**To:** Product design
**Subject:** Talking toy robot, kick-off

Our toy-shop customers want a battery-operated talking robot in the style of about 1980, for children of six and over. It should roam the floor, flash its eyes and speak. They will sell it as a toy without programmed electronics. That suits us: we make plastic and metal components on our own lines, with our own toolroom, and have no line for circuit boards. Plan for 100,000 a year. The factory cost should stay under 9 euros without cells.

What it has to do:

- **Carton:** with its arms hanging it fits a space 165 mm wide, 140 mm deep and 300 mm high. It weighs no more than 700 g with cells.
- **Supply:** 3 V and 3 W, from two C cells (IEC R14, 26.2 mm across, 50 mm long), which the shops stock with the range.
- **Roaming:** at least 0.15 m/s on hard household floors at 3 V. When furniture blocks it, it finds another way without the child's help.
- **Speech:** pressing the head makes it say one phrase of at least 3 s, once, which can be understood from 1 m. The pitch stays within 5 % while the supply falls from 2.8 to 1.8 V.
- **Posing:** head and arms are turned by hand and stay put. Each hand holds a pencil or card of up to 20 g, even with the arm level.
- **Cells:** they can be reached only with a tool, and the fastener must not get lost. A pair put in the wrong way round must not power the toy.
- **Faults:** a shorted motor or lead must not overheat the wiring.
- **Safety:** EN 71-1 and EN IEC 62115. It has to survive falls from a table 0.8 m high.

Standard bought parts are welcome where they cost less than our own. Processes and suppliers are for you to propose.

**Design reasoning**

**1. Share out 3 W before choosing mechanisms**

A small 3 V can motor that drives the toy takes 0.4 A, two flashing bulbs take 0.3 A and a voice motor up to 0.3 A. That is 1.0 A × 3 V = 3.0 W, so there is power for one drive motor. I plan for 595 g: 460 g of toy and two cells of 67 g. The weight is 5.8 N.

**2. One motor drives and also finds the way out**

Two motors with bumper switches would steer well. With two of the same size the toy takes 4.2 W, and it needs a second gear train and reversing logic. The cost aim rules against that too.

I choose a round steering plate, 50 mm across, that turns freely under the feet and carries both driven wheels. A vertical shaft through its hub drives their axle by bevel gears. While the wheels can roll, the plate keeps its heading. When the toy is blocked, the reaction turns the plate until the wheels find a free direction.

The plate must turn before the tyres slip:

- The bevels are 18 to 12 teeth and the wheels 20 mm across, so a push of F newtons puts 1.5 × 10 × F = 15F N·mm on the plate.
- The tyres' middles stand 13.2 mm from the steering axis. With total grip G they resist with 13.2(G − F).
- The plate turns at F = 0.47G. With equal bevels it would be 0.57G. Hub friction raises the figure to about 0.6G, an estimate to be tested.

If all the weight stood on these tyres at a friction of 0.8, G would be 4.7 N. The wheels would then need 0.6 × 4.7 × 10 = 28 N·mm. The train gives 40 / 1.5 = 27 N·mm rated and 73 at a stall. Part of the weight stands on the idle wheels, so normal turning stays under the rating.

**3. Gears that survive a stall**

Three stages, 10/40 (a crown gear), 10/50 and 10/30, reduce 60 to 1. At 7,000 rpm the wheels turn at 7,000 / 60 × 1.5 = 175 rpm, or 0.18 m/s.

The gears are acetal. At a stall the drive shaft carries 110 N·mm, which is 18.5 N at the bevel's mean radius of 5.95 mm. The root stress is 18.5 / (3 × 0.66 × 0.28) = 33 MPa. The 10-tooth pinion of the last stage carries more: 14.7 / (3.2 × 0.5 × 0.2) = 46 MPa. Acetal yields near 65 MPa, so it bears a stall; fatigue from many has to be worked out. The gears' steel shafts run in greased acetal, so no bearings are bought.

**4. Speech without an amplifier**

A tape loop needs an amplifier, and so a board. A record can move a cone directly.

Putting the record on the motor's shaft would save a belt. At the governed 2,400 rpm, 3 s takes 120 turns. At a pitch of 0.26 mm the record grows to 90 mm, and its rim passes the needle at 11 m/s. Needle drag alone would take 0.5 × 0.3 × 11 = 1.7 W.

A belt from a 4.6 mm pulley to a 50 mm record gives 242 rpm instead. Sixteen turns last 4.0 s.

The needle sits in a hinged tone arm, and a thin polystyrene cone rests on the arm. A coil spring presses them down with 0.10 N/mm × 4.8 mm = 0.5 N, set by a screw. The lead-out groove swings the arm against a contact leaf, which stops the motor. The head button pushes a rod down the neck and lifts the cone. A wire spring returns the arm, and the phrase plays once.

**5. Pitch that doesn't follow the cells**

The voice motor runs free at 7,500 rpm on 3 V, so its speed has to be held. Two zinc weights on the pulley fly out against a garter spring and rub in a drum.

At 1.8 V and 2,400 rpm the motor still draws (1.8 − 0.96) / 6 = 0.14 A. That gives about 5 N·mm at the record, against 3.3 N·mm of needle drag. Bearing friction takes part of the rest, and the fuse and leads take part of the 1.8 V, so the margin at the low end is small. If the record slows, the needle's force must come down.

**6. Cells in the legs, voice in the chest**

Cells in the chest would put 134 g high up and take the voice unit's room. They stand upright in the legs, behind the drive. Two idle wheels carry the heels. The driven tyres stand close together, so two skids under the toes, 1 mm off the floor, limit any lean.

The body is a front and a rear shell with 2 mm walls. They close round the flanged shoulder stubs, the neck and the base, so none of these needs its own fastener. Four screws from behind hold the two together.

**7. Joints that stay where a child leaves them**

O-rings brake the shoulders and the neck. With the arm level, 20 g at 95 mm gives 19 N·mm and the arm itself, 35 g at about 50 mm, another 17. I estimate 40 to 80 N·mm of friction. The jaw's spring gives 3.2 N × 7 / 25 = 0.9 N at the finger tip.

The neck stops at 45° each way, which protects the wires that pass through it. No wire enters an arm.

**8. Cells and faults**

- The door has a tongue at one end and a captive M3 screw in a brass insert at the other.
- Two shoulders beside the plus contact let a cell's nub through but hold its flat end off.
- A resettable fuse in the plus lead trips at 2.2 A; the leads bear 2.5 A. A second one, tripping at 1 A, guards the drive motor.
- Leads are soldered straight to the tags. Plugs would ease repair, but they add cost.

**Making it**

- *Shells, base, wheels, trim:* injection-moulded ABS. The volume pays for the tools, and the deep walls get 0.6 to 1° of draft. Ears and rails are plated.
- *Visor and foot lenses:* red polystyrene, moulded; the visor is clear.
- *Gears, gearbox, steering yoke, pulley, tone arm:* moulded acetal, for low friction.
- *Record:* vinyl, moulded against a stamper that carries the speech. The cone is formed from film.
- *Tyres:* pressed natural rubber. *Governor weights:* die-cast zinc.
- *Shafts and jaw pins:* steel wire, cut and knurled. *The voice unit's pins and spindle:* headed brass wire.
- *Springs:* coiled or bent stainless wire. *Contacts:* stamped strip.
- *Bought:* motors, switch, bulbs and their sleeves, fuses, solder tags, O-rings, belt, garter spring, rivets, screws, door insert.

**Putting it together and opening it again**

1. Press the gears on their shafts, and the gear and wheels on the axle; stretch the tyres on.
2. Fit the contacts, fuses, idle wheels and open gearbox to the base. Add the yoke from below and the drive shaft from above, and press the bevel gear on the shaft's foot. Then fit the axle, plate, remaining gears and motor, and close the box.
3. Build the voice unit. The belt goes over the pulley through a window in the floor.
4. Build the head and the arms; cement the trim to the shells.
5. Lay base, voice unit, head and arms in the rear shell. Solder the leads that aren't on yet (those of the switch, lamps and end contact went on before these were fitted), close with the front shell and drive the four screws.
6. Put in the cells and shut the door.

For repair, the four screws open the body. Two more open the gearbox and three the voice unit.

**Check against the brief**

- Size: met, 147 × 124 × 264 mm over arms, toes, heels and button, in a space of 165 × 140 × 300.
- Mass: met by estimate, 595 g of 700.
- Supply: 3 V is met. With everything running, the rated currents make 3.0 W and leave no margin, so the draw must be measured. For a moment, as the drive starts, it takes 4.8 W: the shops have to say whether that is allowed.
- Speed: 0.18 m/s with 3 V at the motor. The fuses and leads take part of the cells' 3 V, so this is to be tested. Under 0.15 m/s, the gears need a lower reduction. It falls as the cells run down.
- Finding a way out: to be tested on several floors.
- Phrase length: met, 4.0 s against 3 s. Clarity at 1 m: to be tested.
- Pitch: to be tested; I estimate 4 %.
- Posing and 20 g a hand: to be tested. At the low end of the friction estimate the margin is small, 40 against 36 N·mm; if an arm sinks, its O-ring needs more squeeze.
- Cell access: met, the door needs a screwdriver and keeps its screw.
- Reversed cells: to be tested with cells of several makes, since the shoulders hold the flat end only about 0.3 mm off the contact. If one touches, they must be made deeper.
- Shorts: met by the fuse and lead ratings, 2.2 against 2.5 A. A jammed drive draws 0.8 A and may not trip its fuse, so the motor has to bear it, or get a smaller fuse: to be tested.
- Standards and falls: to be tested.
- Cost: not costed; it has to be added up against the 9 euros before tools are ordered. The single drive motor, plain bearings, cemented trim and soldered leads serve it.

Two weak spots stay open until the shops have been asked about them. The low skids keep the toy off carpet, and the cemented head means that the bulbs can't be changed.

design.py (build123d, millimetres) builds the pieces and their assembly, and ends with product, the parts list, where each made piece names the folder of its shop programs. Its other words: bodies: what moves as one, the first standing still; joins: how the copies of a body hold; joints: a tree, each at 0 in the pose drawn; holds_by: the pair that keeps a setting, or hand, or load; stops: copies that meet at the end of a range; couples: gears, screws, belts and cables; followers: pushed along until they touch; rolls: how it runs on the floor; springs: their two ends; cables: drawn only; order: each copy with the way it comes from, and how far; show: about six seconds of the product at work; along: threaded on before the wire is fixed; bends: pressed aside as the other moves; in_place: wound, tied or threaded where it sits; yearly: how many are made in a year; spec: the ratings, loads, sizes and flows of such a product; turn: leaves its place by turning; drives: what moves each axis; tools: tool points with their payload. Part 1 of 3:

FILE: design.py
"""A floor toy that wanders, lights its eyes and speaks from a small record."""

import functools
import math

from build123d import *


# ---- Mouldings in general
WALL = 2.0
THIN = 1.5  # wall of the inner parts
DRAFT, RIB_DRAFT = 1.0, 0.6  # degrees
SLOPE = math.tan(math.radians(DRAFT))
PLAY = 0.2  # between moulded parts that run
GEAR_PLAY = 0.15  # in the bearings that keep the gears' centres
SEAT = 0.05  # on each side of a cemented seat
PILOT, CLEAR, BOSS = 1.7, 2.5, 4.4  # for tapping screws 2.2
PEG = 2.0  # locating pegs

# ---- Body shells. They part at y = 0. An outline is (x, z, corner radius), a profile (depth, z, corner radius).
SOLE, SHOULDER_TOP, PLINTH_TOP = 3.4, 192.3, 196.5
SHOULDER_Z, SHOULDER_X, SHOULDER_BOSS_R = 167.0, 48.3, 24.6
COLLAR_R = 28.0
GROOVE_X, LEDGE_TOP = 4.6, 36.6
BELT = (100.3, 116.3)
CHEST = [(36, 102), (36.4, 120, 40), (38, 133.4, 1.5), (43, 136, 2.5), (43, SHOULDER_TOP, 2.5)]
CHEST_DEPTH, BACK_DEPTH = 38.3, 35.0
LEG = [(GROOVE_X, 30), (39.3, 30), (37, 76, 100), (37, 122), (GROOVE_X, 122)]
LEG_PROFILE = [(31.5, 130), (31.5, 82, 60), (47.4, 25), (47.4, 5)]
WEB = [(18, SOLE), (18, 120)]  # floor of the groove between the legs
WEB_FRONT = [(28, 130), (28, 82, 60), (41, 35, 12), (50, 25, 10), (63, 24, 11), (63, 7.5), (58, 2)]
WEB_REAR = [(28, 130), (28, 82, 60), (41, 35), (41, 0)]
THIGH = [(13.2, 72), (23.4, 72), (23.4, 108), (13.2, 108)]
THIGH_PROFILE = [(37.5, 112), (37.5, 86, 30), (30.5, 68)]
HIP = [(13.6, 87.8), (13.6, 108)]
HIP_FRONT, HIP_PROFILE = [(13.6, 76), (13.6, 108)], [(CHEST_DEPTH, 112), (CHEST_DEPTH, 86), (27, 77)]
SILL, GROOVE_BLEND = (13.3, 86.2), 2.0  # half width and foot of the ledge under the waist plate; height of the groove's rounded sides
KNEE = [(13.2, 60.7), (23.4, 60.7), (23.4, 74), (13.2, 74)]
KNEE_FLOOR = [(32, 80), (32, 74), (35.4, 60), (35.4, 55)]
SKIRT = [(47.6, SOLE), (47.6, 22, 14), (41.5, 42)]
SKIRT_FRONT = [(-9, LEDGE_TOP), (28, 35.8, 20), (60, 23.5, 5), (49, 0)]
SKIRT_REAR = [(-9, LEDGE_TOP), (47, 35.4, 16), (47, 0)]
SIDE_SWELLS = [  # outline, profile, edge radius: the raised panels on the flanks
    ([(25, 24), (42.2, 24), (40, 80), (25, 80)], [(-9, 76.3), (21, 75, 16), (21, 20)], 1.5),
    ([(25, 24), (44.4, 24), (42.6, 60), (25, 60)], [(-9, 56.3), (9, 55.5, 8), (9, 20)], 1.5),
    ([(25, BELT[0] + 1), (41.6, BELT[0] + 1), (41.6, BELT[1] - 1.5), (25, BELT[1] - 1.5)], 22, 1.5),
    ([(25, 110), (41, 110), (41, 140), (25, 140)], [(-9, 131.5), (27, 130.5, 5), (27, 118, 5), (-9, 117)], 2.5),
]
HIP_DISC = (94.0, 15.0, 43.6)  # height, radius, crown
STRAP = [(32.6, 136.4), (42.9, 136.4), (42.9, 191.3), (32.6, 191.3)]
STRAP_PROFILE = [(40.2, 192.7), (48.9, 162.5), (40.2, 143), (40.2, 130)]
STUDS = [(37.2, 148.3, 41.2, 2.9), (37.2, 141.3, 39.3, 2.6)]  # x, z, depth of the centre, radius
STRAP_SCOOP = (29.0, 160.0, 14.0)  # depth of its end, height, width
FLANK_PANELS = [(168.5, 186.0), (138.5, 151.5)]
PANEL = [(33.2, 134.3), (33.2, 192.1)]
PANEL_PROFILE = [(39.6, 200), (39.6, 186.4), (41.7, 178), (41.7, 125)]
CHEST_RIBS, CHEST_RIB_PITCH, CHEST_RIB_HIGH = 30, 2.15, 0.8
GRILLE_Z, GRILLE_D, GRILLE_RING_D, GRILLE_RING_DEPTH, GRILLE_SEAT = 160.0, 43.6, 47.0, 43.0, 40.2
GRILLE_PITCH, GRILLE_HOLE, GRILLE_REACH, GRILLE_TURN = 4.15, 1.7, 19.0, 31.0
LUG = [(29, 191), (46.4, 191), (53.2, 202.4, 1.6), (50.4, 204.9, 1.6), (29, 192)]
LUG_DEPTH, LUG_SCREW = 19.5, (44.1, 196.1)
LUG_HOLLOW, LUG_CORE = [(33.5, 189), (40.2, 189), (40.2, 196.6), (33.5, 192.6)], (48.6, 200.3)
FOOT_SCREW, FOOT_PEG_DEPTH = (51.2, 10.6), 11.0
GUN, GUN_HEEL = (26.2, 197.8, 4.0, 38.5), 18.0  # x, z, diameter, depth of the muzzle
SOCKET = (28.0, 107.1, 11.2, 43.6)  # x, z, diameter, depth
TOE = [(GROOVE_X, 0), (45.8, 0), (45.8, 40), (GROOVE_X, 40)]
TOE_PROFILE = [(-9, 28.2), (66, 26.8, 11), (66, SOLE + 66 * SLOPE, 5), (-9, SOLE - 9 * SLOPE)]
TOE_STEP_PLAN = [(8, -45), (38, -45), (38, -58.5), (26.6, -58.5), (26, -55.5), (17.4, -55.5), (16.8, -58.5), (8, -58.5)]
LEDGE = [(GROOVE_X, 15), (38.6, 15), (38.6, LEDGE_TOP + 0.4), (GROOVE_X, LEDGE_TOP + 0.4)]
LEDGE_DEPTH = 51.8
LENS_X, LENS_Z, LENS_SIZE, LENS_FLUTES, LENS_PEG = 20.7, 31.9, (29.0, 5.2, 1.5), 13, 11.4
INSERT = [(29.1, 36.4), (46, 36.4), (46, 78.5), (29.1, 70.5, 9)]  # notch in the leg's corner
INSERT_FLOOR, INSERT_FINS, INSERT_PITCH, INSERT_FIN = 29.5, 6, 5.7, 3.0
WAIST_PLATE = [(13.2, 88.4), (13.2, 100.7), (22.9, 100.7), (22.1, 107), (23.6, 111.4), (28.3, 113.2), (28.3, 115.9), (32.2, 115.9), (32.2, 131.4)]
WAIST_FACE, WAIST_PEGS = 40.1, [(-27.0, 124.0), (27.0, 124.0), (0.0, 94.0)]
WAIST_BAND = 0.6  # the belt stands proud of the plate
BADGE_Z, BADGE_SIZE, BADGE_THICK, BADGE_PEG = 121.6, (45.2, 13.6, 6.0), 1.2, 12.0  # length, height, height at the ends
BADGE_SEAT, BADGE_SEAT_REAR = 42.5, 40.6
BACK_STEP = [(32.8, 108), (32.8, SHOULDER_TOP)]
VENT_BOX = [(22.8, 139), (22.8, PLINTH_TOP)]
VENT_PROFILE = [(20, 197.5), (44, 193, 2), (44, 130)]
VENTS, VENT_PITCH, VENT_WIDE, VENT_SPAN = 12, 3.6, 1.8, (143.5, 189.0)
HEEL, HEEL_PROFILE = [(41.4, SOLE), (41.4, 45)], [(-9, 37.6), (54, 36.4, 8), (54, 0)]
BUMPER, BUMPER_DEPTH = [(44.2, SOLE), (44.2, 17.5)], 55.5
HEEL_PAD, HEEL_PAD_DEPTH = [(22, SOLE), (38.6, SOLE), (38.6, 21.5), (22, 21.5)], 58.0
HEEL_RIBS = (8.5, 16.8)
SWITCH_Z, SWITCH_FACE, SWITCH_HOLES, SWITCH_BODY, SWITCH_THROW = 68.4, 37.2, 25.0, (18.0, 8.0, 7.0), 7.0
SWITCH_PLATE, SWITCH_TAGS, SWITCH_GAP = 0.6, 3.0, (4.4, 7.6)  # the gap over the switch: half width, top
SOLE_OPENING = (38.0, 57.5, 51.0)  # half width, depth in front and behind
BASE_RIBS = [((14, 32), 56.0), ((8, 25), 49.0)]  # x and depth of the ribs that stand on the base, toe and heel
DUCT_R = 21.3  # sound duct behind the grille
LIP, LIP_HIGH, LIP_SPAN = 0.95, 1.5, (42, 117)
SEAT_WALL = 3.6  # the wall in which shoulders and neck turn
STUB_R, STUB_FLANGE_R, STUB_FLANGE, STUB_RING = 8.6, 11.5, 2.2, 15.0  # shoulder bearing
NECK_R, NECK_FLANGE_R, NECK_RING, NECK_TURN, NECK_STOP = 13.1, (15.5, 18.5), 24.0, 45, 2.0
CORD, RING_GROOVE, RING_STRETCH = 1.5, 2.1, 0.1  # of the friction O-rings 15 x 1.5 and 24 x 1.5, squeezed 17 %
SCREW_SEAT = 2.5  # of the four body screws, behind the parting

# ---- Head, about its middle
HEAD_Z, SKULL = 229.8, (41.2, 29.5)  # the skull is a flattened ball: radius, half height
COLLAR_BOTTOM = PLINTH_TOP + 0.1 - HEAD_Z
BARREL_R, BARREL_X, EAR_SPIGOT = 16.8, 41.7, (15.8, 4.5)
CROWN_R, CROWN_TOP, CROWN_PADS = 18.2, 28.7, (27.0, 22.6, 32.0, 10.0)  # pads: x, z, lean, diameter
VISOR = [(7.2, -3.8), (11, -7.8), (30.4, -7.8), (32, 9.2)]
VISOR_R, VISOR_THICK, FRAME, FRAME_R = 45.5, 1.5, 2.3, 46.3
CHIN, CHIN_PROUD = (7.1, -25.0, -10.9), 2.2  # half width, foot, top
NAPE_RIBS, NAPE_PROUD = (-7.5, 0.0, 7.5), 2.7
EYE_X, EYE_Z, EYE_D, EYE_GRID = 18.0, 1.0, 15.0, 1.7
REFLECTOR_DEPTH, REFLECTOR_HALF, REFLECTOR_PEGS = 30.0, 29.6, [(0.0, 13.2), (0.0, -9.5)]
HEAD_PINS = [(24.6, -29.4), (27.6, 18.8)]
EAR_R, EAR_THICK, EAR_DISH_R, EAR_KNOB, EAR_PLAY = 19.6, 12.4, 9.5, 4.8, 0.2
RAIL_D, RAIL_X, RAIL_Z, RAIL_BEND = 4.0, 46.2, 202.5 - HEAD_Z, 7.5
BUTTON_R, BUTTON_TOP, BUTTON_TRAVEL = 15.9, 34.0, 4.0
BUTTON_FLANGE, DECK_THICK, DECK_WEB = (22.7, 24.2), 1.5, (18.0, 19.4)
DECK = BUTTON_FLANGE[0] - BUTTON_TRAVEL - PLAY
ROD_D, ROD_TOP = 3.6, BUTTON_TOP - WALL
BULB_D, BULB_LONG = 4.8, 11.0
BULB_SLEEVE, BULB_SOCKET = (6.5, 4.5), 6.3  # silicone tube 4 x 6 as stretched over the bulb, and its length; the bore that it is pushed into

# ---- Arms: x outward from the inner face, -z along the arm
ARM_X, ARM_POSE, ARM_RANGE = SHOULDER_X + 0.1, 30.0, (-113.0, 113.0)  # degrees forward of plumb
DRUM_R, DRUM_SEAM, BLOCK_HALF, BLOCK_END = 22.6, 16.5, 18.3, -33.0
CAP_SCOOP = (30.0, -40.0, 1.9)  # the arch over the forearm: diameter, centre, floor
FOREARM_WIDE, FOREARM_HALF, WRIST = 19.0, 17.5, -67.7
RIB_FIRST, RIB_PITCH, RIBS, RIB_HIGH = -36.0, 4.5, 6, 1.4
TENON, CUFF_END = 5.0, WRIST + 2 * SEAT  # a gap for cement at the wrist
JAW_PIN, JAW_PIN_D, JAW_OPENS = (15.8, -82.2), 2.4, 25.0
DIAMOND = [(10.3, -90.1), (6.9, -93.0), (6.7, -97.3), (10.0, -94.9)]
FINGER_TIP = (1.2, -102.2)
HAND = [(1.2, WRIST), (-6.2, -85.5, 36), FINGER_TIP, DIAMOND[2], DIAMOND[1], DIAMOND[0], (19.9, -84.3, 3.5), (17.3, WRIST)]
JAW = [DIAMOND[0], DIAMOND[3], DIAMOND[2], FINGER_TIP, (1.6, -104), (9.5, -104), (20.2, -92), (19.1, -86.6), (16.6, -86.3)]
HAND_HALF, HAND_CREASE, HAND_TIP = 16.3, -78.5, (13.0, -104.0)
JAW_SPRING_Z, JAW_SPRING_X = -75.2, (2.0, 13.2)

# ---- Base and cells
BASE_Z, BASE_THICK = 6.7, 1.8
BASE_TOP = BASE_Z + BASE_THICK
BASE = [(39.5, -59.4, 4), (39.5, -44), (44.7, -38), (44.7, 29.5), (30.4, 29.5), (30.4, 53.1, 2)]
CELL_D, CELL_LONG, CELL_X, CELL_Y, CELL_Z = 26.2, 50.0, 14.6, 16.5, 10.6  # IEC R14 (C)
CELL_BORE, CELL_ROOF = 27.6, 62.8
DOOR_R, DOOR_SCREW, DOOR_HEEL = 14.6, 33.2, -37.0
DOOR_BAR, DOOR_RIB = 5.0, (1.4, BASE_Z - SOLE)  # half width of the bar from tongue to screw; thickness and depth of its two ribs
DOOR_THREAD, DOOR_SCREW_SIZE, DOOR_INSERT = 3.0, (10.0, 4.0, 2.1), (4.0, 4.0)  # captive M3: length, thread, neck; its insert: diameter, length
DOOR_BOSS = (7.6, BASE_TOP + DOOR_SCREW_SIZE[1] + DOOR_INSERT[1])  # diameter, top; the loosened thread has room between door and insert
NUB_GUARD = (4.6, 6.0, 2.7)  # shoulders beside the plus contact, from, to and height: a cell's nub passes, its flat end stays 0.3 off the tongue
SIGN = (5.0, 1.0, 0.4)  # polarity signs: length, stroke, relief
CONTACT_THICK, CONTACT_WIDE, CONTACT_BEND, CONTACT_RIVET = 0.3, 6.0, 0.9, 7.6
CONTACT_RUNS, CONTACT_TAG = (5.0, 6.4, 6.0, 20.0), 3.0  # lengths of tag, flat and tongue, and the tongue's rise in degrees
BRIDGE_RUNS, BRIDGE_THICK, BRIDGE_BEND = (5.0, 15.0, 8.0), 0.25, 1.5  # flat, tongue, rise
BRIDGE_FREE = 13  # degrees that each tongue is bent further than it sits: it carries the cell and presses it on the upper contact
FUSE_SIZE, MOTOR_FUSE_SIZE, FUSE_LEADS = (8.9, 3.0, 14.0), (7.9, 3.1, 13.7), (5.1, 7.6)  # radial PTCs of 1.1 and 0.5 A; pitch and length of their leads
TIE_X = 8.3  # the solder tags that carry the fuses' second leads
RIVET_D, RIVET_HEAD, RIVET_BORE, RIVET_CURL = 2.0, (4.0, 0.6), (1.2, 0.5), (3.2, 0.5)  # DIN 6791: head and rolled end, diameter and height; the bore, and the solid shank over it
WHEEL_D, HUB_D, WHEEL_WIDE, WHEEL_X = 20.0, 15.0, 5.0, 10.2
AXLE_Z, SHAFT_D, PRESS = WHEEL_D / 2, 2.0, 0.02  # shafts and pins are knurled where they are pressed in
MOTOR_PRESS = 0.06  # acetal on the fine knurl of a motor's shaft
IDLER_X, IDLER_Y, IDLER_WIDE, IDLER_BRIDGE_X = 30.6, 41.0, 5.0, 26.0
IDLER_GATE_R, GATE_WELL = WHEEL_D / 4, (2.4, 0.5)  # diameter and depth of the well that sinks the gate's stub under the running face
SKID = (31.0, -51.0, 1.0)  # x, y, height over the floor

# ---- Bump-and-go drive, about the steering axis
# 60 to 1 down to the drive shaft and 1 to 1.5 up to the wheels: 7000 rpm gives 0.18 m/s.
# Each newton at the tyres puts 15 N mm on the plate, which turns at 0.025 N m, when they have six tenths of their grip.
STEER_Y, PLATE_D, PLATE_Z = -25.5, 50.0, 2.5
WELL_ROOF, HUB_FOOT, HUB_TOP, STEER_HUB_D, SLEEVE_D = 22.4, 20.2, 31.2, 6.0, 9.2
YOKE_HALF, YOKE_WALL, YOKE_FOOT, YOKE_ROOF, YOKE_SCREW_Y = WHEEL_X - PLAY, 1.8, 8.8, 17.9, 12.4
DRIVE_SHAFT_D, END_PLAY = 3.0, 0.1
MODULE, SHIFT, BACKLASH, DEDENDUM = 0.5, 0.3, 0.05, 1.45  # the gaps are deep, in modules
PINION_TEETH, CROWN_TEETH, CLUSTER_TEETH, OUTPUT_TEETH = 10, 40, 50, 30
STAGES = [teeth / PINION_TEETH for teeth in (CROWN_TEETH, CLUSTER_TEETH, OUTPUT_TEETH)]
BEVEL_MODULE, BEVEL_TEETH, AXLE_TEETH, BEVEL_FACE = 0.8, 18, 12, 3.0  # 33 MPa at the roots when the motor stalls
BEVEL_SHIFT, BEVEL_BACKLASH, BEVEL_DEDENDUM = 0.2, 0.1, 1.3
PINION_R, PINION_LONG = MODULE * PINION_TEETH / 2, 4.5
CENTRES = [MODULE * (PINION_TEETH + teeth) / 2 + 0.05 for teeth in (OUTPUT_TEETH, CLUSTER_TEETH)]  # a little wide, for moulded teeth
CENTRE_LINE = 150.0  # degrees from +x, on which the cluster gear and the crown gear stand
CLUSTER_AT, CROWN_AT = ((far * math.cos(math.radians(CENTRE_LINE)), far * math.sin(math.radians(CENTRE_LINE))) for far in (CENTRES[0], sum(CENTRES)))
GEARBOX_Z, GEAR_Z, OUTPUT_WIDE, CLUSTER_WIDE = WELL_ROOF + THIN, HUB_TOP + PLAY + END_PLAY, 3.2, 2.2
CLUSTER_Z, CROWN_MESH = GEAR_Z + OUTPUT_WIDE + 0.5, PINION_R + (SHIFT + 1.3) * MODULE
MOTOR_X, MOTOR_Y, MOTOR_Z = -4.0, CROWN_AT[1], 45.3
GEAR_SHAFT = (GEARBOX_Z + THIN, 23.2)  # foot and length of the two gear shafts
GEARBOX = [(-13.6, -9.9, 12), (9.9, -9.9, 6), (9.9, MOTOR_Y - 11.7), (22.7, MOTOR_Y - 11.7, 0.5), (22.7, MOTOR_Y + 11.7, 0.5), (-9, MOTOR_Y + 11.7), (-15, 26.3), (-35.5, 26.3, 13.5), (-35.5, 5.4, 13)]
GEARBOX_SCREWS, GEARBOX_EARS = [(4.5, 14.0), (-12.0, -2.0)], [((17.0, 1.5), (17.0, -2.5)), ((-31.0, 21.8), (-33.0, 25.4))]
MOTOR_SIZE, MOTOR_TAGS, MOTOR_SHAFT = (20.0, 15.0, 25.0), 6.5, 9.5  # size 130

# ---- Voice unit, about the record's axis: x across, y up, z forward from its back
VOICE_BACK, VOICE_Z = 30.0, 139.0  # the record's axis in the body; the button's rod stands in the joint of case and lid
VOICE_JOINT, VOICE_FACE = VOICE_BACK, 48.2
VOICE = [(-36, 45, 6), (-36, 8, 4), (-29, -1, 4), (-29, -29, 26), (29, -29, 26), (29, -1, 4), (39.2, 8, 4), (39.2, 45, 6), (6.5, 45), (6, 48), (-6, 48), (-6.5, 45)]
VOICE_EARS = [((0.0, -28.2), (0.0, -32.2)), ((-25.0, 44.2), (-25.0, 48.2)), ((25.0, 44.2), (25.0, 48.2))]
VOICE_PEGS, VOICE_PEG_D = [(-26.5, 8.0), (26.5, 8.0), (0.0, -20.0)], 3.0
VOICE_NOTCH = (-14.0, 4.0)  # for two leads: x, width
RECORD_D, RECORD_FACE, RECORD_RIM, GROOVE_BAND = 50.0, 9.5, 5.5, (14.0, 22.0)
GROOVE_PITCH, GROOVE_DEEP, SPEECH_TURNS, LEAD_OUT_TURNS = 0.26, 0.09, 16, 2  # 4 s of speech at 242 rpm
LEAD_IN = 0.8  # one turn more starts so far outside, and picks the needle up wherever its stop has left it
BELT_Z, BELT_SECTION, PULLEY_D = RECORD_FACE - RECORD_RIM / 2, (3.0, 0.5), 4.6
VOICE_MOTOR, VOICE_MOTOR_FACE = (27.0, 28.0), 19.6
# Governor: two weights of 3 g on the pulley fly out against a garter spring and rub in a drum of the case.
# They hold the motor at 2400 rpm within 4 % from 1.8 to 2.8 V; a flash of the lamps changes it by under 2 %.
GOVERNOR_D, GOVERNOR_GAP, GOVERNOR_DRUM, GOVERNOR_Z = 18.0, 0.4, 22.6, (10.9, 16.3)  # the drum's bore, the weights' travel, the drum's outside; the weights' faces
SPOOL_HUB, SPOOL_D, VANE = 4.4, 16.0, (THIN, 5.5)  # the vanes drive the weights: thickness, reach
GARTER_R, GARTER_COIL = 7.5, 1.4
BELT_DOOR = (62.0, 9.8)  # the drum's opening for the belt: degrees to each side, height
PIN_D, PIN_LONG, PIN_HEAD, PIN_GRIP = 2.5, 11.7, (4.5, 1.2), 4.0
SPINDLE_HEAD, PIVOT_HEAD, BUSH_D, RECORD_HUB = 21.7, 15.4, 5.0, 21.0  # the bush is 15 long: under the needle the record gives 0.2
SPINDLE_LONG = SPINDLE_HEAD - 0.5
CONE_Y, TONE_ARM = sum(GROOVE_BAND) / 2, 27.0
PIVOT, TONE_SWING = (-TONE_ARM, CONE_Y), 17.0
TONE_Z, TONE_THICK, TONE_FINGER, TONE_PEG = 11.5, 2.5, 10.0, (-4.75, -4.45)
RIDGE_Z, CONE_R, CONE_THICK, CONE_SHOULDER, CONE_MOUTH = 16.0, 17.0, 0.3, (6.0, 18.0), 31.0
CARRIER_HINGE, TRUNNION_D, CARRIER_LIFT = -6.0, 3.0, 3.4
ROD_TIP, ROD_GAP = 43.5, 1.0  # the gap to the ramp lets the cone follow the needle by 0.8
SET_SCREW, SET_SCREW_TIP, NEEDLE = (5.0, 10.0), 38.0, (1.0, 5.0)
NEEDLE_POINT = (0.08, 60.0)  # radius of its tip, and angle
SPRING_BOSS, SPRING_THREAD = (23.0, SET_SCREW_TIP + SET_SCREW[1] + 1), SET_SCREW_TIP - 2  # foot and top of the boss, and where its thread ends
TONE_STOP = PIVOT[0] - (TONE_FINGER - 1) * math.sin(math.radians(TONE_SWING / 2)) - 1
RETURN_WIRE, RETURN_R, RETURN_COILS, RETURN_Z, RETURN_LEGS = 0.3, 3.5, 4.25, (2.6, 10.8), (9.5, 6.5)
LEAF_X, LEAF_SPAN, LEAF_THICK, LEAF_FOOT, CONTACT_PIN_Y = -26.0, (25.8, 43.0), 0.12, (-22.3, 40.6, 9.0), 31.2
LEAF_BLADE, LEAF_BEND, LEAF_PRELOAD = (1.5, 5.5), 0.5, 0.25  # the leaf presses on its pin with 0.14 N, and leaves it in the lead-out, with 0.8 of the finger's stroke to spare
LEAD_D, LEAD_CLIP = 1.1, (28.0, 6.0)

# ---- Coil springs: outside diameter, wire, fitted length, free length, active coils
BUTTON_SPRING = (9.0, 0.6, BUTTON_TOP - WALL - DECK, 18.0, 5)
JAW_SPRING = (4.4, 0.5, JAW_SPRING_X[1] - JAW_SPRING_X[0], 14.0, 8)
CONE_SPRING = (3.9, 0.3, SET_SCREW_TIP - CONE_SHOULDER[1] - CONE_THICK, 24.5, 15)  # 0.5 N on the needle

# ---- Lengths of the shafts
JAW_PIN_LONG = 2 * HAND_HALF - 0.8
AXLE_LONG, IDLER_AXLE_LONG = 2 * (WHEEL_X + WHEEL_WIDE), 2 * (IDLER_X + IDLER_WIDE)
DRIVE_SHAFT = (13.7, GEAR_Z + OUTPUT_WIDE)  # foot and top: both its gears are pressed on flush


# ---------------------------------------------------------------- Sketch planes, sketches and features
def front(depth=0.0):
    """Sketch in (x, z), that far in front of the middle; it looks forward."""
    return Plane.XZ.offset(depth)


def flank(x=0.0):
    """Sketch in (y, z); it looks along +x."""
    return Plane.YZ.offset(x)


def level(z=0.0):
    return Plane.XY.offset(z)


def both(half):
    """A whole outline from its half at +x."""
    return [*half, *((-p[0], *p[1:]) for p in reversed(half))]


def rect(u0, u1, v0, v1, r=0.0):
    return [(u0, v0, r), (u1, v0, r), (u1, v1, r), (u0, v1, r)]


def outline(points, inset=0.0):
    """A sketch through corners (u, v) or (u, v, radius), drawn in by inset."""
    if sum(a[0] * b[1] - a[1] * b[0] for a, b in zip(points, [*points[1:], points[0]])) < 0:
        points = points[::-1]
    corners = []
    for before, here, after in zip([points[-1], *points], points, [*points[1:], points[0]]):
        p = Vector(*here[:2])
        u, v = (p - Vector(*before[:2])).normalized(), (Vector(*after[:2]) - p).normalized()
        turn = math.atan2(u.cross(v).Z, u.dot(v))
        inward = Vector(-u.Y - v.Y, u.X + v.X).normalized()
        p += inward * (inset / math.cos(turn / 2))
        r = here[2] if len(here) > 2 else 0
        if r:
            r = max(r - inset * math.copysign(1, turn), min(r, 1.3))
            run = r * math.tan(abs(turn) / 2)
            corners.append((p - u * run, p + inward * math.copysign(r / math.cos(turn / 2) - r, turn), p + v * run))
        else:
            corners.append((p,))
    edges = []
    for corner, following in zip(corners, [*corners[1:], corners[0]]):
        if len(corner) == 3:
            edges.append(Edge.make_three_point_arc(*corner))
        if (corner[-1] - following[0]).length > 1e-6:
            edges.append(Edge.make_line(corner[-1], following[0]))
    return Face(Wire(edges))


def disc(d, u=0.0, v=0.0):
    return Pos(u, v) * Face(Wire.make_circle(d / 2))


def prism(plane, sketch, depth, draft=DRAFT):
    """The sketch (or list of corners) extruded from the plane; it narrows by the draft as it goes."""
    sketch = sketch if isinstance(sketch, Face) else outline(sketch)
    way = Vector(0, 0, math.copysign(1, depth))
    solid = extrude(sketch, depth, Axis.Z.direction, mode=Mode.PRIVATE).solid()
    if draft:
        sides = [f for f in solid.faces() if abs(f.normal_at().Z) < 0.5]
        solid = solid.draft(sides, Plane((0, 0, 0), z_dir=way), draft)
    return plane.location * solid


def pad(plane, sketches, depth, draft=DRAFT, mode=Mode.ADD):
    """Feature: extrudes one sketch or several, with draft."""
    several = isinstance(sketches, list) and not isinstance(sketches[0], tuple)
    sketches = [s if isinstance(s, Face) else outline(s) for s in (sketches if several else [sketches])]
    if draft:
        add([prism(plane, s, depth, draft) for s in sketches], mode=mode)
    else:
        extrude([plane.location * s for s in sketches], depth, plane.z_dir, mode=mode)


def pocket(plane, sketches, depth, draft=DRAFT):
    pad(plane, sketches, depth, draft, Mode.SUBTRACT)


def turned(section, plane=Plane.XY, inset=0.0):
    """The section (radius, height) revolved about the plane's normal."""
    return plane.location * revolve(Plane.XZ * outline(section, inset), Axis.Z, mode=Mode.PRIVATE).solid()


def pair(*solids):
    """Solids at +x with their mirror images."""
    return [*solids, *(s.mirror(Plane.YZ) for s in solids)]


def wedge(x0, x1, z0, z1, depth, draft=DRAFT):
    """A drafted box that stands forward from the parting."""
    return prism(front(), rect(x0, x1, z0, z1), depth, draft)


def before(profile, inset=0.0):
    """All that lies behind a side profile (depth, z), right across the robot."""
    if profile[0][0] > 0:
        profile = [(-9, profile[0][1] + 5), (profile[0][0], profile[0][1] + 5), *profile] if profile[0][0] != profile[1][0] else [(-9, profile[0][1]), *profile]
    if profile[-1][0] > 0:
        profile = [*profile, (profile[-1][0], profile[-1][1] - 5), (-9, profile[-1][1] - 5)] if profile[-1][0] != profile[-2][0] else [*profile, (-9, profile[-1][1])]
    return prism(flank(-90), outline([(-p[0], *p[1:]) for p in profile], inset), 180, 0)


def swell(points, profile, edge=0.0, inset=0.0):
    """One swell of a shell: an outline drafted forward from the parting to a depth or a side profile, its rim rounded."""
    shaped = isinstance(profile, list)
    with BuildPart() as part:
        pad(front(), outline(points, inset), max(p[0] for p in profile) + 1 if shaped else profile - inset)
        if shaped:
            add(before(profile, inset), mode=Mode.INTERSECT)
        if edge - inset > 0.4:
            rim = []
            for e in part.edges():
                a, b = (f.normal_at(e @ 0.5) for f in part.faces() if any(e.is_same(k) for k in f.edges()))
                if a.dot(b) < 0.6 and max(a.Y, b.Y) < 0.5 and min(a.Y, b.Y) < -0.1:
                    rim.append(e)
            fillet(rim, edge - inset)
    return part.solid()


def dome(r, x, y, z):
    return Pos(x, y, z) * Solid.make_sphere(r)


def slot(a, b, wide):
    """A sketch with round ends about two points."""
    a, b = Vector(*a), Vector(*b)
    along = (b - a).normalized() * (wide / 2)
    across = Vector(-along.Y, along.X)
    return Face(Wire([Edge.make_line(a - across, b - across), Edge.make_three_point_arc(b - across, b + along, b + across),
                      Edge.make_line(b + across, a + across), Edge.make_three_point_arc(a + across, a - along, a - across)]))


def twins(points):
    """Points at +x with their mirror images."""
    return [(side * p[0], *p[1:]) for p in points for side in (1, -1)]


def discs(d, points):
    return [disc(d, *p[:2]) for p in points]


# ---------------------------------------------------------------- Body. Both shells are built facing -y.
def badge_outline(inset=0.0):
    """The oval with cut ends, about its middle."""
    x, high, end = (BADGE_SIZE[0] / 2 - inset, BADGE_SIZE[1] / 2 - inset, BADGE_SIZE[2] / 2 - inset * 0.8)
    return Face(Wire([Edge.make_three_point_arc((x, end), (0, high), (-x, end)), Edge.make_line((-x, end), (-x, -end)),
                      Edge.make_three_point_arc((-x, -end), (0, -high), (x, -end)), Edge.make_line((x, -end), (x, end))]))


@functools.cache
def body_form(rear, inset=0.0):
    """The outer form of a body shell, or the room that lies inset inside it."""
    def swells(*rows):
        return [swell(*row, inset=inset) for row in rows]

    hip_z, r, crown = HIP_DISC
    boss = [(-9, SHOULDER_Z + SHOULDER_BOSS_R + 0.1), (SHOULDER_BOSS_R, SHOULDER_Z + SHOULDER_BOSS_R, SHOULDER_BOSS_R - 0.5),
            (SHOULDER_BOSS_R, SHOULDER_Z - SHOULDER_BOSS_R, SHOULDER_BOSS_R - 0.5), (-9, SHOULDER_Z - SHOULDER_BOSS_R - 0.1)]
    with BuildPart() as form:
        add(swells((both(CHEST), BACK_DEPTH if rear else CHEST_DEPTH, 1.2), (both(WEB), WEB_REAR if rear else WEB_FRONT, 0),
                   (both([(36.7 if rear else 35.6, z) for z in BELT]), 40 if rear else CHEST_DEPTH if inset else 39.8, 1.2), (both(HIP), 39.6, 0) if rear else (both(HIP_FRONT), HIP_PROFILE, 0),
                   (both(SKIRT), SKIRT_REAR if rear else SKIRT_FRONT, 3)))
        add(pair(*swells((LEG, LEG_PROFILE, 1.5), (THIGH, THIGH_PROFILE, 0.8), (rect(25, SHOULDER_X, 135, 199), boss, 3.5), *SIDE_SWELLS)))
        # hip discs and the plinth under the collar
        add(pair(turned([(-inset, 25), (r, 25), (r, crown - 3, 2.5), (3, crown - 0.3), (-inset, crown - 0.3)], flank().shift_origin((0, 0, hip_z)), inset) & wedge(0, 60, 50, 130, 40)))
        add(prism(level(185), disc(2 * (COLLAR_R - inset)), 15, 0) & wedge(-40, 40, 180, PLINTH_TOP - inset, 40))
        if rear:
            add(swells((both(BACK_STEP), 38.5, 1.2), (both(VENT_BOX), VENT_PROFILE, 0), (rect(-23.3, 23.3, 112.5, 146), BADGE_SEAT_REAR, 0.8),
                       (both(HEEL), HEEL_PROFILE, 3), (both(BUMPER), BUMPER_DEPTH, 1.5), (rect(-18.6, 18.6, SWITCH_Z - 7, SWITCH_Z + 7, 6.5), SWITCH_FACE, 0)))
            add(pair(*swells((HEEL_PAD, HEEL_PAD_DEPTH, 2.4))))
        else:
            add(swells((both(PANEL), PANEL_PROFILE, 0)))
            add(pair(*swells((STRAP, STRAP_PROFILE, 0), (TOE, TOE_PROFILE, 4.5), (LEDGE, LEDGE_DEPTH, 0.8))))
        # notches for the leg inserts, and the knee recesses
        knee = KNEE if not rear else [(max(x, 18.7), v) for x, v in KNEE]
        add(pair(prism(front(INSERT_FLOOR + 20), outline(INSERT, -inset - 0.3), -20 - inset),
                 prism(front(42), outline(knee, -inset - 0.15), -15) - before(KNEE_FLOOR, inset)), mode=Mode.SUBTRACT)
    return form.solid()


@functools.cache
def body_room(rear):
    """The hollow of a body shell, less what stands in it."""
    ribs_x, ribs_depth = BASE_RIBS[rear]
    with BuildPart() as room:
        add(body_form(rear, WALL))
        # thicker walls in which shoulders and neck turn, and the ribs that stand on the base
        pocket(front(), [rect(side * (SHOULDER_X - SEAT_WALL), side * 60, 135, 199) for side in (1, -1)] + [rect(-30, 30, PLINTH_TOP - SEAT_WALL, 205)], 50, -RIB_DRAFT)
        pocket(front(ribs_depth), [rect(x - 0.6, x + 0.6, BASE_TOP + 0.15, 27) for (x,) in twins([(x,) for x in ribs_x])], 12, -RIB_DRAFT)
        add(pair(prism(front(), LUG_HOLLOW, LUG_DEPTH - WALL)))
        if rear:
            # sockets for the voice unit, bosses for the switch, and the neck's stop
            pocket(front(VOICE_BACK), discs(VOICE_PEG_D + 3, [(x, VOICE_Z + y) for x, y in VOICE_PEGS]), 15, -DRAFT)
            pocket(front(SWITCH_FACE - 6.5), discs(BOSS, twins([(SWITCH_HOLES / 2, SWITCH_Z)])), 8, -DRAFT)
            pocket(front(NECK_FLANGE_R[0] + PLAY), rect(-NECK_STOP / 2, NECK_STOP / 2, PLINTH_TOP - SEAT_WALL - 2, 196), 30, -RIB_DRAFT)
        else:
            # the duct leads the sound to the grille and holds the voice unit down
            mouth = front(VOICE_FACE - VOICE_BACK + 3 * SEAT)
            add(prism(mouth, disc(2 * DUCT_R + 3.4, 0, GRILLE_Z), 32, -RIB_DRAFT) - prism(mouth, disc(2 * DUCT_R + 0.6, 0, GRILLE_Z), 32, RIB_DRAFT), mode=Mode.SUBTRACT)
    return room.solid()


def body_notches(rear):
    """The half holes for shoulders and neck, and the opening in the sole."""
    return [*pair(prism(flank(41), disc(2 * (STUB_R + PLAY), 0, SHOULDER_Z), 9, 0)), prism(level(190), disc(2 * (NECK_R + PLAY)), 8, 0),
            prism(front(-2), rect(-SOLE_OPENING[0], SOLE_OPENING[0], 1, BASE_TOP - 0.6), SOLE_OPENING[1 + rear] + 2, RIB_DRAFT)]


def lip_outline(wide, longer=0.0, rebate=False):
    """The strips along both flanks on which one shell laps over the other; their rebate lies open to the hollow."""
    room = body_form(False, WALL).faces().sort_by(Axis.Y)[-1]
    room = front().to_local_coords(room).outer_wire()
    lap = Face(room.offset_2d(wide))
    return list(((lap if rebate else lap - Face(room)) & outline(rect(-60, 60, LIP_SPAN[0] - longer, LIP_SPAN[1] + longer))).faces())


def shell_trim(rear):
    """Features of both shells: the shoulder lugs and foot pegs that take the four screws."""
    x, z = FOOT_SCREW
    pad(front(), [LUG, [(-p[0], *p[1:]) for p in LUG]], LUG_DEPTH, RIB_DRAFT)
    pocket(front(), discs(3, twins([LUG_CORE])), LUG_DEPTH - WALL)
    pad(front(), discs(7.4 if rear else 6.6, twins([FOOT_SCREW])) + [rect(side * 46.2, side * x, z - 2.3, z + 2.3) for side in (1, -1)], FOOT_PEG_DEPTH)


def chest_ribs():
    """The fluting of the chest, which leans back above the crease."""
    (top_depth, top), (depth, crease) = PANEL_PROFILE[1:3]
    foot, ribs = PANEL[0][1] + 0.8, []
    for k in range(CHEST_RIBS):
        x, half = (k - (CHEST_RIBS - 1) / 2) * CHEST_RIB_PITCH, 0.88
        a, b = (x - half, -depth + 0.1, crease), (x + half, -depth + 0.1, crease)
        section = Face(Wire([Edge.make_three_point_arc(a, (x, -depth - CHEST_RIB_HIGH, crease), b), Edge.make_line(b, a)]))
        ribs += [Solid.extrude(section, (0, 0, foot - crease)), Solid.extrude(section, (0, depth - top_depth + 0.6, top - crease))]
    return ribs


def groove_blend():
    """Rounds the floor of the groove between the shins."""
    (top_depth, top, _), (foot_depth, foot, _) = WEB_FRONT[1:3]
    down, half = Vector(0, top_depth - foot_depth, foot - top), GROOVE_X + 0.9
    corners = [(half, GROOVE_BLEND), (half, -0.5), (-half, -0.5), (-half, GROOVE_BLEND)]
    section = Face(Wire([*Wire.make_polygon(corners, close=False).edges(), Edge.make_three_point_arc(corners[-1], (0, 0.1), corners[0])]))
    return prism(Plane((0, -top_depth, top), x_dir=(-1, 0, 0), z_dir=down), section, down.length + 7, 0)


def make_front_shell():
    gun_x, gun_z, gun_d, muzzle = GUN
    scoop_end, scoop_z, scoop_wide = STRAP_SCOOP
    with BuildPart() as shell:
        add(body_form(False))
        shell_trim(False)
        add(chest_ribs())
        add(groove_blend())
        pad(front(CHEST_DEPTH - 1), rect(-SILL[0], SILL[0], SILL[1], WAIST_PLATE[0][1] - 2 * SEAT), WAIST_FACE - CHEST_DEPTH + 1)
        pad(front(38.8), disc(GRILLE_RING_D + 0.2, 0, GRILLE_Z), GRILLE_RING_DEPTH - 38.8)
        add(pair(*(dome(r, x, -depth, z) for x, z, depth, r in STUDS), *(wedge(40, 43.8, *span, 33) for span in FLANK_PANELS),
                 prism(level(24), TOE_STEP_PLAN, 6, 0) & wedge(0, 50, 24, 28.3, 62)))
        # two little guns beside the collar, and the sockets on the belt
        add(pair(turned([(0, GUN_HEEL), (gun_d / 2, GUN_HEEL), (gun_d / 2 - 0.3, muzzle, 1.5), (0, muzzle)], front().shift_origin((gun_x, 0, gun_z))),
                 prism(front(GUN_HEEL), rect(gun_x - 1.5, gun_x + 1.5, 190.5, gun_z), 15),
                 turned([(0, 38), (SOCKET[2] / 2, 38), (SOCKET[2] / 2 - 0.1, SOCKET[3], 0.6), (4.2, SOCKET[3], 0.4), (4, 40), (2.6, 40), (1.5, 41, 1.5), (0, 41)],
                        front().shift_origin((SOCKET[0], 0, SOCKET[1])))))
        add(pair(prism(flank(44.5), slot((-scoop_end - scoop_wide / 2, scoop_z), (-60, scoop_z), scoop_wide), -5, 3) - wedge(0, 42.2, 140, 180, 70)), mode=Mode.SUBTRACT)
        add(body_room(False), mode=Mode.SUBTRACT)
        add(body_notches(False), mode=Mode.SUBTRACT)
        pad(front(), lip_outline(LIP), -LIP_HIGH, 0)
        # seats of grille and waist plate, and holes for the pegs of the trim
        pocket(front(45), disc(GRILLE_D + 2 * SEAT, 0, GRILLE_Z), GRILLE_SEAT - 45, 0)
        pocket(front(45), disc(2 * DUCT_R, 0, GRILLE_Z), -7, 0)
        pocket(front(CHEST_DEPTH), outline(both(WAIST_PLATE), -SEAT), 1.6, 0)
        pocket(front(CHEST_DEPTH + 1), discs(PEG + 2 * SEAT, WAIST_PEGS), -4, 0)
        pocket(front(LEDGE_DEPTH + 1), discs(PEG + 2 * SEAT, twins([(LENS_X + side * LENS_PEG, LENS_Z) for side in (1, -1)])), -4, 0)
        pocket(front(LUG_DEPTH), discs(5.8, twins([LUG_SCREW])), 9.5 - LUG_DEPTH)
        pocket(front(), discs(PILOT, twins([LUG_SCREW, FOOT_SCREW])), 8, 0)
    return shell.part


def vent_slots():
    middles = [(k - (VENTS - 1) / 2) * VENT_PITCH for k in range(VENTS)]
    return [prism(front(VENT_PROFILE[1][0]), rect(x - VENT_WIDE / 2, x + VENT_WIDE / 2, *VENT_SPAN), -WALL - 0.2, 3) for x in middles]


def make_rear_shell():
    with BuildPart() as shell:
        add(body_form(True))
        shell_trim(True)
        pad(front(), discs(9.2, twins([FOOT_SCREW])), 3)
        add(pair(*(turned([(0, 10), (2.3, 10, 2.2), (2.3, 30, 2.2), (0, 30)], level().shift_origin((x, -HEEL_PROFILE[1][0] - 0.1, 0))) for x in HEEL_RIBS)))
        add(body_room(True), mode=Mode.SUBTRACT)
        add(body_notches(True), mode=Mode.SUBTRACT)
        pocket(front(), lip_outline(LIP + 0.1, 0.2, rebate=True), LIP_HIGH + PLAY, 0)
        add(vent_slots(), mode=Mode.SUBTRACT)
        pocket(front(SWITCH_FACE), outline(rect(-SWITCH_BODY[0] / 2, SWITCH_BODY[0] / 2, SWITCH_Z - SWITCH_BODY[1] / 2, SWITCH_Z + SWITCH_BODY[1] / 2), -PLAY), -3, 0)
        pocket(front(SWITCH_FACE), rect(-SWITCH_GAP[0], SWITCH_GAP[0], SWITCH_Z, SWITCH_Z + SWITCH_GAP[1]), -5)
        pocket(front(SWITCH_FACE), discs(PILOT, twins([(SWITCH_HOLES / 2, SWITCH_Z)])), -7, 0)
        pocket(front(BADGE_SEAT_REAR), discs(PEG + 2 * SEAT, twins([(BADGE_PEG, BADGE_Z)])), -3, 0)
        pocket(front(VOICE_BACK), discs(VOICE_PEG_D + 0.2, [(x, VOICE_Z + y) for x, y in VOICE_PEGS]), 6, RIB_DRAFT)
        pocket(front(LUG_DEPTH), discs(5.2, twins([LUG_SCREW])), SCREW_SEAT - LUG_DEPTH, RIB_DRAFT)
        pocket(front(FOOT_PEG_DEPTH), discs(4.8, twins([FOOT_SCREW])), SCREW_SEAT - FOOT_PEG_DEPTH, RIB_DRAFT)
        pocket(front(), discs(CLEAR, twins([LUG_SCREW, FOOT_SCREW])), 3, 0)
    return shell.part


# ---------------------------------------------------------------- Trim of the body
def make_chest_grille():
    """A quilted disc with sound holes between its cushions."""
    def lattice(offset, reach):
        steps = [(k + offset) * GRILLE_PITCH for k in range(-6, 6)]
        return [(u, v) for u in steps for v in steps if math.hypot(u, v) < reach]

    with BuildPart() as grille:
        pad(level(), disc(GRILLE_D), THIN, 0)
        add([turned([(0, 1), (1.9, 1), (1.9, THIN - 0.05), (0.8, THIN + 0.5, 2), (0, THIN + 0.5)], level().shift_origin((u, v, 0))) for u, v in lattice(0, GRILLE_REACH)])
        pocket(level(), discs(GRILLE_HOLE, lattice(0.5, GRILLE_REACH + 1.2)), 3, 0)
    return grille.part


def make_waist_plate():
    """Lies on z = 0; y is the body's height."""
    thick, seat = WAIST_FACE - CHEST_DEPTH, BADGE_SEAT - CHEST_DEPTH
    with BuildPart() as plate:
        pad(level(), both(WAIST_PLATE), thick, 0)
        pad(level(thick), both(WAIST_PLATE[2:5]), WAIST_BAND, 0)
        pocket(level(), outline(both(WAIST_PLATE[2:5]), THIN), WAIST_BAND, 0)  # keeps the wall even
        pocket(level(), discs(SOCKET[2] + 0.2, twins([SOCKET])), seat, 0)
        pad(level(thick), Pos(0, BADGE_Z) * badge_outline(-0.2), seat - thick, 3)
        pocket(level(), Pos(0, BADGE_Z) * badge_outline(1.6), seat - thick, 3)
        pocket(level(), discs(PEG + 2 * SEAT, twins([(BADGE_PEG, BADGE_Z)])), seat, 0)
        pad(level(), discs(PEG, WAIST_PEGS), -2.8, 0)
    return plate.part


def make_badge():
    with BuildPart() as badge:
        pad(level(), badge_outline(), BADGE_THICK, 3)
        pad(level(), discs(PEG, twins([(BADGE_PEG, 0)])), -2.4, 0)
    return badge.part


def make_foot_lens():
    long, high, thick = LENS_SIZE
    pitch = long / LENS_FLUTES
    with BuildPart() as lens:
        pad(level(), rect(-long / 2, long / 2, -high / 2, high / 2), thick, 0)
        flutes = [(k + 1) * pitch - long / 2 for k in range(LENS_FLUTES - 1)]
        pocket(front(-high), [[(x - 0.7, thick + 0.1), (x, thick - 0.45), (x + 0.7, thick + 0.1)] for x in flutes], 2 * high, 0)
        pad(level(), discs(PEG, twins([(LENS_PEG, 0)])), -2.6, 0)
    return lens.part


def leg_insert(side):
    """A finned corner piece that fills the notch in a leg; it stands on z = 0, and y is the body's height."""
    notch = outline(INSERT, 2 * SEAT)
    leg = front(INSERT_FLOOR).to_local_coords(swell(LEG, LEG_PROFILE, 1.5, -0.3))
    with BuildPart() as insert:
        pad(level(), notch, 20, RIB_DRAFT)
        add(leg, mode=Mode.INTERSECT)
        gaps = [INSERT[0][1] + INSERT_FIN + k * INSERT_PITCH for k in range(INSERT_FINS)]
        inner = outline(INSERT, 1.3)
        pocket(level(18), [(outline(rect(20, 44, z, z + (INSERT_PITCH - INSERT_FIN + 0.2) * (3 if z == gaps[-1] else 1))) & inner).face() for z in gaps], THIN - 18, RIB_DRAFT)
        if side < 0:
            mirror(about=Plane.YZ, mode=Mode.REPLACE)
    return insert.part


def make_leg_insert_a():
    return leg_insert(1)


def make_leg_insert_b():
    return leg_insert(-1)


# ---------------------------------------------------------------- Head. Both shells are built facing -y.
def skull(grown=0.0):
    """The flattened ball of the head, larger all round by grown."""
    arc = Edge.make_ellipse(SKULL[0] + grown, SKULL[1] + grown, Plane.XZ, -90, 90)
    return revolve(Face(Wire([arc, Edge.make_line(arc @ 1, arc @ 0)])), Axis.Z, mode=Mode.PRIVATE).solid().rotate(Axis.Z, 90)


def upright(r):
    return prism(level(-45), disc(2 * r), 90, 0).rotate(Axis.Z, 90)

@functools.cache
def head_form(rear, inset=0.0):
    """The outer form of a head shell, or the room that lies inset inside it."""
    with BuildPart() as form:
        add(skull(-inset) & wedge(-50, 50, -40, CROWN_TOP - inset, 50))
        add(upright(COLLAR_R - inset) & wedge(-40, 40, COLLAR_BOTTOM + inset, -15, 40, RIB_DRAFT))
        add(prism(flank(-45), disc(2 * (BARREL_R - inset)), 90, 0) & wedge(inset - BARREL_X, BARREL_X - inset, -30, 30, 30, RIB_DRAFT))
        if rear:
            add(wedge(inset - 15.5, 15.5 - inset, -24.5 + inset, 27.8 - inset, 50) & skull(1.3 - inset))
        else:
            add(prism(front(), outline(both(VISOR), inset - FRAME - 0.5), 50, RIB_DRAFT) & upright(VISOR_R - VISOR_THICK - 1.2 if inset else FRAME_R))
            add(wedge(inset - CHIN[0], CHIN[0] - inset, CHIN[1] + inset, CHIN[2] - inset, 50) & skull(CHIN_PROUD - inset))
    return form.solid()


def head_shell(rear):
    pad_x, pad_z, lean, pad_d = CROWN_PADS
    neck_foot, groove, root = PLINTH_TOP - SEAT_WALL - PLAY - HEAD_Z, COLLAR_BOTTOM - 0.2, (NECK_RING + RING_STRETCH) / 2
    with BuildPart() as room:
        add(head_form(rear, WALL))
        # the deck under the button, hung by two webs from the ring over its flange; bosses for the pins and the reflector
        deck = both([(DECK_WEB[1], DECK - DECK_THICK), (DECK_WEB[1], 26), (DECK_WEB[0], 26), (DECK_WEB[0], DECK)])
        pocket(front(), [deck, rect(-24, 24, BUTTON_FLANGE[1] + 0.2, 30), *discs(PEG + 2, twins(HEAD_PINS))], 45, -RIB_DRAFT)
        if not rear:
            pocket(front(REFLECTOR_DEPTH), discs(PEG + 2.2, REFLECTOR_PEGS), 14, -DRAFT)
    with BuildPart() as shell:
        add(head_form(rear))
        add(upright(CROWN_R) & wedge(-30, 30, 22, CROWN_TOP, 30))
        add(pair(prism(Plane((pad_x, 0, pad_z), z_dir=(math.sin(math.radians(lean)), 0, math.cos(math.radians(lean)))).offset(-1.2), disc(pad_d), 5, 0) & skull(1.3) & wedge(0, 50, 0, 40, 20),
                 prism(flank(BARREL_X - 1), disc(2 * EAR_SPIGOT[0]), EAR_SPIGOT[1] + 2, 0) & wedge(0, BARREL_X + EAR_SPIGOT[1], -30, 30, 30)))
        # the neck, with the groove of its O-ring and the flange that the body's shells trap
        neck = turned([(0, neck_foot - THIN - 0.9), (NECK_FLANGE_R[1], neck_foot - THIN), (NECK_FLANGE_R[1], neck_foot - 0.3), (NECK_R, neck_foot), (NECK_R, groove - RING_GROOVE),
                       (root, groove - RING_GROOVE), (root, COLLAR_BOTTOM + 1), (0, COLLAR_BOTTOM + 1)]) & wedge(-30, 30, -60, 0, 30)
        if rear:
            turn = math.radians(NECK_TURN)
            apex = NECK_STOP / 2 / math.sin(turn) + 0.03
            neck -= prism(level(neck_foot - 3), [(0, apex), (-30 * math.sin(turn), apex - 30 * math.cos(turn)), (30 * math.sin(turn), apex - 30 * math.cos(turn))], 3.5, 0) - upright(NECK_FLANGE_R[0])
            add([wedge(-21.5, 21.5, -23.5, 26.6, 50) & skull(0.65), wedge(-41, 41, -4.5, 5, 50) & skull(0.45)])
            add([prism(front(), slot((x, -20), (x, 13), 5), 50, RIB_DRAFT) & skull(NAPE_PROUD) for x in NAPE_RIBS])
        else:
            add(wedge(-37.4, 37.4, -7, 8.4, 23))
        add(neck)
        add(room.part, mode=Mode.SUBTRACT)
        add(head_notches(), mode=Mode.SUBTRACT)
        if rear:
            pocket(front(), discs(PEG + 2 * SEAT, twins(HEAD_PINS)), 3, 0)
        else:
            pad(front(), discs(PEG, twins(HEAD_PINS)), -2.5, 0)
            add(visor_window(), mode=Mode.SUBTRACT)
            pocket(front(REFLECTOR_DEPTH), discs(PEG + 2 * SEAT, REFLECTOR_PEGS), 3, 0)
    return shell.part


def visor_window():
    """The visor's seat, and the opening within its ledge."""
    inner = VISOR_R - VISOR_THICK
    return [prism(front(20), outline(both(VISOR), inset), 30, 0) - upright(r) for inset, r in ((-SEAT, inner), (1, inner - 1.3))]


def head_notches():
    """The half holes for button, rod, leads, ears and rails."""
    return [prism(level(BUTTON_FLANGE[1] - 1), disc(2 * (BUTTON_R + PLAY)), 8, 0), prism(level(DECK - 3), disc(ROD_D + 2 * PLAY), 4, 0),
            prism(level(COLLAR_BOTTOM - 8), disc(NECK_RING - 3.6), 11, 0),
            *pair(prism(flank(BARREL_X - 3), disc(2 * EAR_SPIGOT[0] - 3.2), 9, 0), prism(flank(COLLAR_R - 3), disc(RAIL_D + 2 * SEAT, 0, RAIL_Z), 4, 0))]


def make_front_head():
    return head_shell(False)


def make_rear_head():
    return head_shell(True)


def make_visor():
    """Curved about the neck's axis; a grid of small prisms on its inside spreads the light round each eye."""
    inner = VISOR_R - VISOR_THICK
    cells = [(i * EYE_GRID, k * EYE_GRID) for i in range(-6, 7) for k in range(-3, 4)]
    cells = [(EYE_X + u, EYE_Z + v) for u, v in cells if math.hypot(u, v) > 4.6 and math.hypot(u / 1.35, v) < EYE_D / 2 and (EYE_X + u > 13 or EYE_Z + v > -1.5)]
    with BuildPart() as visor:
        pad(front(25), both(VISOR), 25, 0)
        add(upright(VISOR_R) - upright(inner), mode=Mode.INTERSECT)
        add([prism(front(math.sqrt(inner ** 2 - x * x) + 0.6), rect(x - 0.75, x + 0.75, z - 0.75, z + 0.75), -1.1, 22) for x, z in twins(cells)])
    return visor.part


def make_reflector():
    """Two glossy dishes with a socket for each bulb, on a plate whose face is z = 0; y is the head's height."""
    r = EYE_D / 2
    with BuildPart() as reflector:
        pad(level(), [rect(-REFLECTOR_HALF, REFLECTOR_HALF, EYE_Z - r - 0.8, EYE_Z + r + 0.8, 2), slot(*REFLECTOR_PEGS, 5)], -THIN, 0)
        for x in (EYE_X, -EYE_X):
            with Locations((x, EYE_Z)):
                add(turned([(0, -BULB_LONG), (4.4, -BULB_LONG), (4.5, -7), (r - 0.4, -4.6, 5), (r + 0.6, -1), (0, -1)]))
                add(turned([(0, -BULB_LONG), (BULB_SOCKET / 2 - 0.03, -BULB_LONG), (BULB_SOCKET / 2 + 0.03, -6), (r - 1.5, -3.9, 4), (r - 0.3, 0.1), (0, 0.1)]), mode=Mode.SUBTRACT)
        pad(level(), discs(PEG, REFLECTOR_PEGS), 2.6, 0)
    return reflector.part


def make_ear():
    """A bright tyre-shaped cap with a dished middle and a knob; its rim stands on z = 0, and the rail enters at -y."""
    top, bore = EAR_THICK, EAR_SPIGOT[0] + EAR_PLAY
    with BuildPart() as ear:
        add(turned([(bore, 0), (EAR_R - 1.6, 0, 0.8), (EAR_R + 0.5, RAIL_X - BARREL_X + 0.4, 12), (EAR_R - 0.9, top, 2.5), (EAR_DISH_R + 0.4, top, 0.8), (EAR_DISH_R - 0.4, top - 2.6), (6.4, top - 2.6),
                    (6, top - 1.2, 0.5), (4.4, top - 1.2, 0.5), (4, top - 2.4), (2.4, top - 2.4), (2.2, top + EAR_KNOB, 2), (0, top + EAR_KNOB), (0, top - 4.4), (EAR_DISH_R + 1, top - 4.4),
                    (EAR_DISH_R + 1.8, top - WALL), (bore - 0.1, top - WALL, 1), (bore, 3)]))
        pocket(front(bore + 1.2), disc(RAIL_D + 2 * SEAT, 0, RAIL_X - BARREL_X), 6, 0)
    return ear.part


def make_rail():
    """From the collar to the underside of the ear, in the plane z = 0; y is the head's height."""
    top = -EAR_SPIGOT[0] - EAR_PLAY - 1.3
    with BuildPart() as rail:
        with BuildLine() as path:
            FilletPolyline((COLLAR_R - 2.2, RAIL_Z), (RAIL_X, RAIL_Z), (RAIL_X, top), radius=RAIL_BEND)
        sweep(flank(COLLAR_R - 2.2) * disc(RAIL_D, RAIL_Z, 0), path.line)
    return rail.part


def make_button():
    under = BUTTON_TOP - WALL
    with BuildPart() as button:
        add(turned([(0, BUTTON_TOP), (BUTTON_R - 0.15, BUTTON_TOP, 0.8), (BUTTON_R, BUTTON_FLANGE[1]), (BUTTON_R + 1.5, BUTTON_FLANGE[1]), (BUTTON_R + 1.5, BUTTON_FLANGE[0]),
                    (BUTTON_R - 1.6, BUTTON_FLANGE[0]), (BUTTON_R - 1.8, under), (3.3, under), (3.2, under - 7), (ROD_D / 2 + SEAT, under - 7), (ROD_D / 2 + SEAT, under), (0, under)]))
    return button.part


def make_button_rod():
    """Runs down the neck; its round tip, about z = 0, rides on the cone carrier's ramp"""
    long, r = HEAD_Z + ROD_TOP - VOICE_Z - ROD_TIP, ROD_D / 2
    with BuildPart() as rod:
        add(turned([(0, -r), (r, -r, r - 0.001), (r, long - 0.4), (r - 0.4, long), (0, long)]))
    return rod.part


def coil(outer, wire, long):
    with BuildPart() as spring:
        with BuildSketch():
            Circle(outer / 2)
            Circle(outer / 2 - wire, mode=Mode.SUBTRACT)
        extrude(amount=long)
    return spring.part


def make_button_spring():
    return coil(*BUTTON_SPRING[:3])


def make_bulb():
    """Wire-ended bulb; its foot is at z = 0."""
    with BuildPart() as bulb:
        add(turned([(0, 0), (BULB_D / 2, 0), (BULB_D / 2, BULB_LONG, 2.3), (0, BULB_LONG)]))
        pad(level(), discs(0.5, twins([(1.2, 0)])), -3, 0)
    return bulb.part


def make_bulb_sleeve():
    """Grips the bulb and keeps its heat from the reflector"""
    with BuildPart() as sleeve:
        pad(level(), disc(BULB_SLEEVE[0]), BULB_SLEEVE[1], 0)
        pocket(level(), disc(BULB_D - 0.1), BULB_SLEEVE[1], 0)
    return sleeve.part


# ---------------------------------------------------------------- Arms, built for the side at +x
def shoulder_outline(inset=0.0):
    """The drum and the block under it, in (y, z)."""
    return (disc(2 * (DRUM_R - inset)) + outline(rect(-BLOCK_HALF, BLOCK_HALF, BLOCK_END, 0, 2.5), inset)).face()


def tenon_slot():
    """Where the forearm enters the shoulder."""
    foot, _, half = forearm_tenon()[:3]
    return prism(flank(DRUM_SEAM), rect(-half - 0.2, half + 0.2, BLOCK_END - 1, BLOCK_END + 4), foot - SEAT - DRUM_SEAM, RIB_DRAFT)
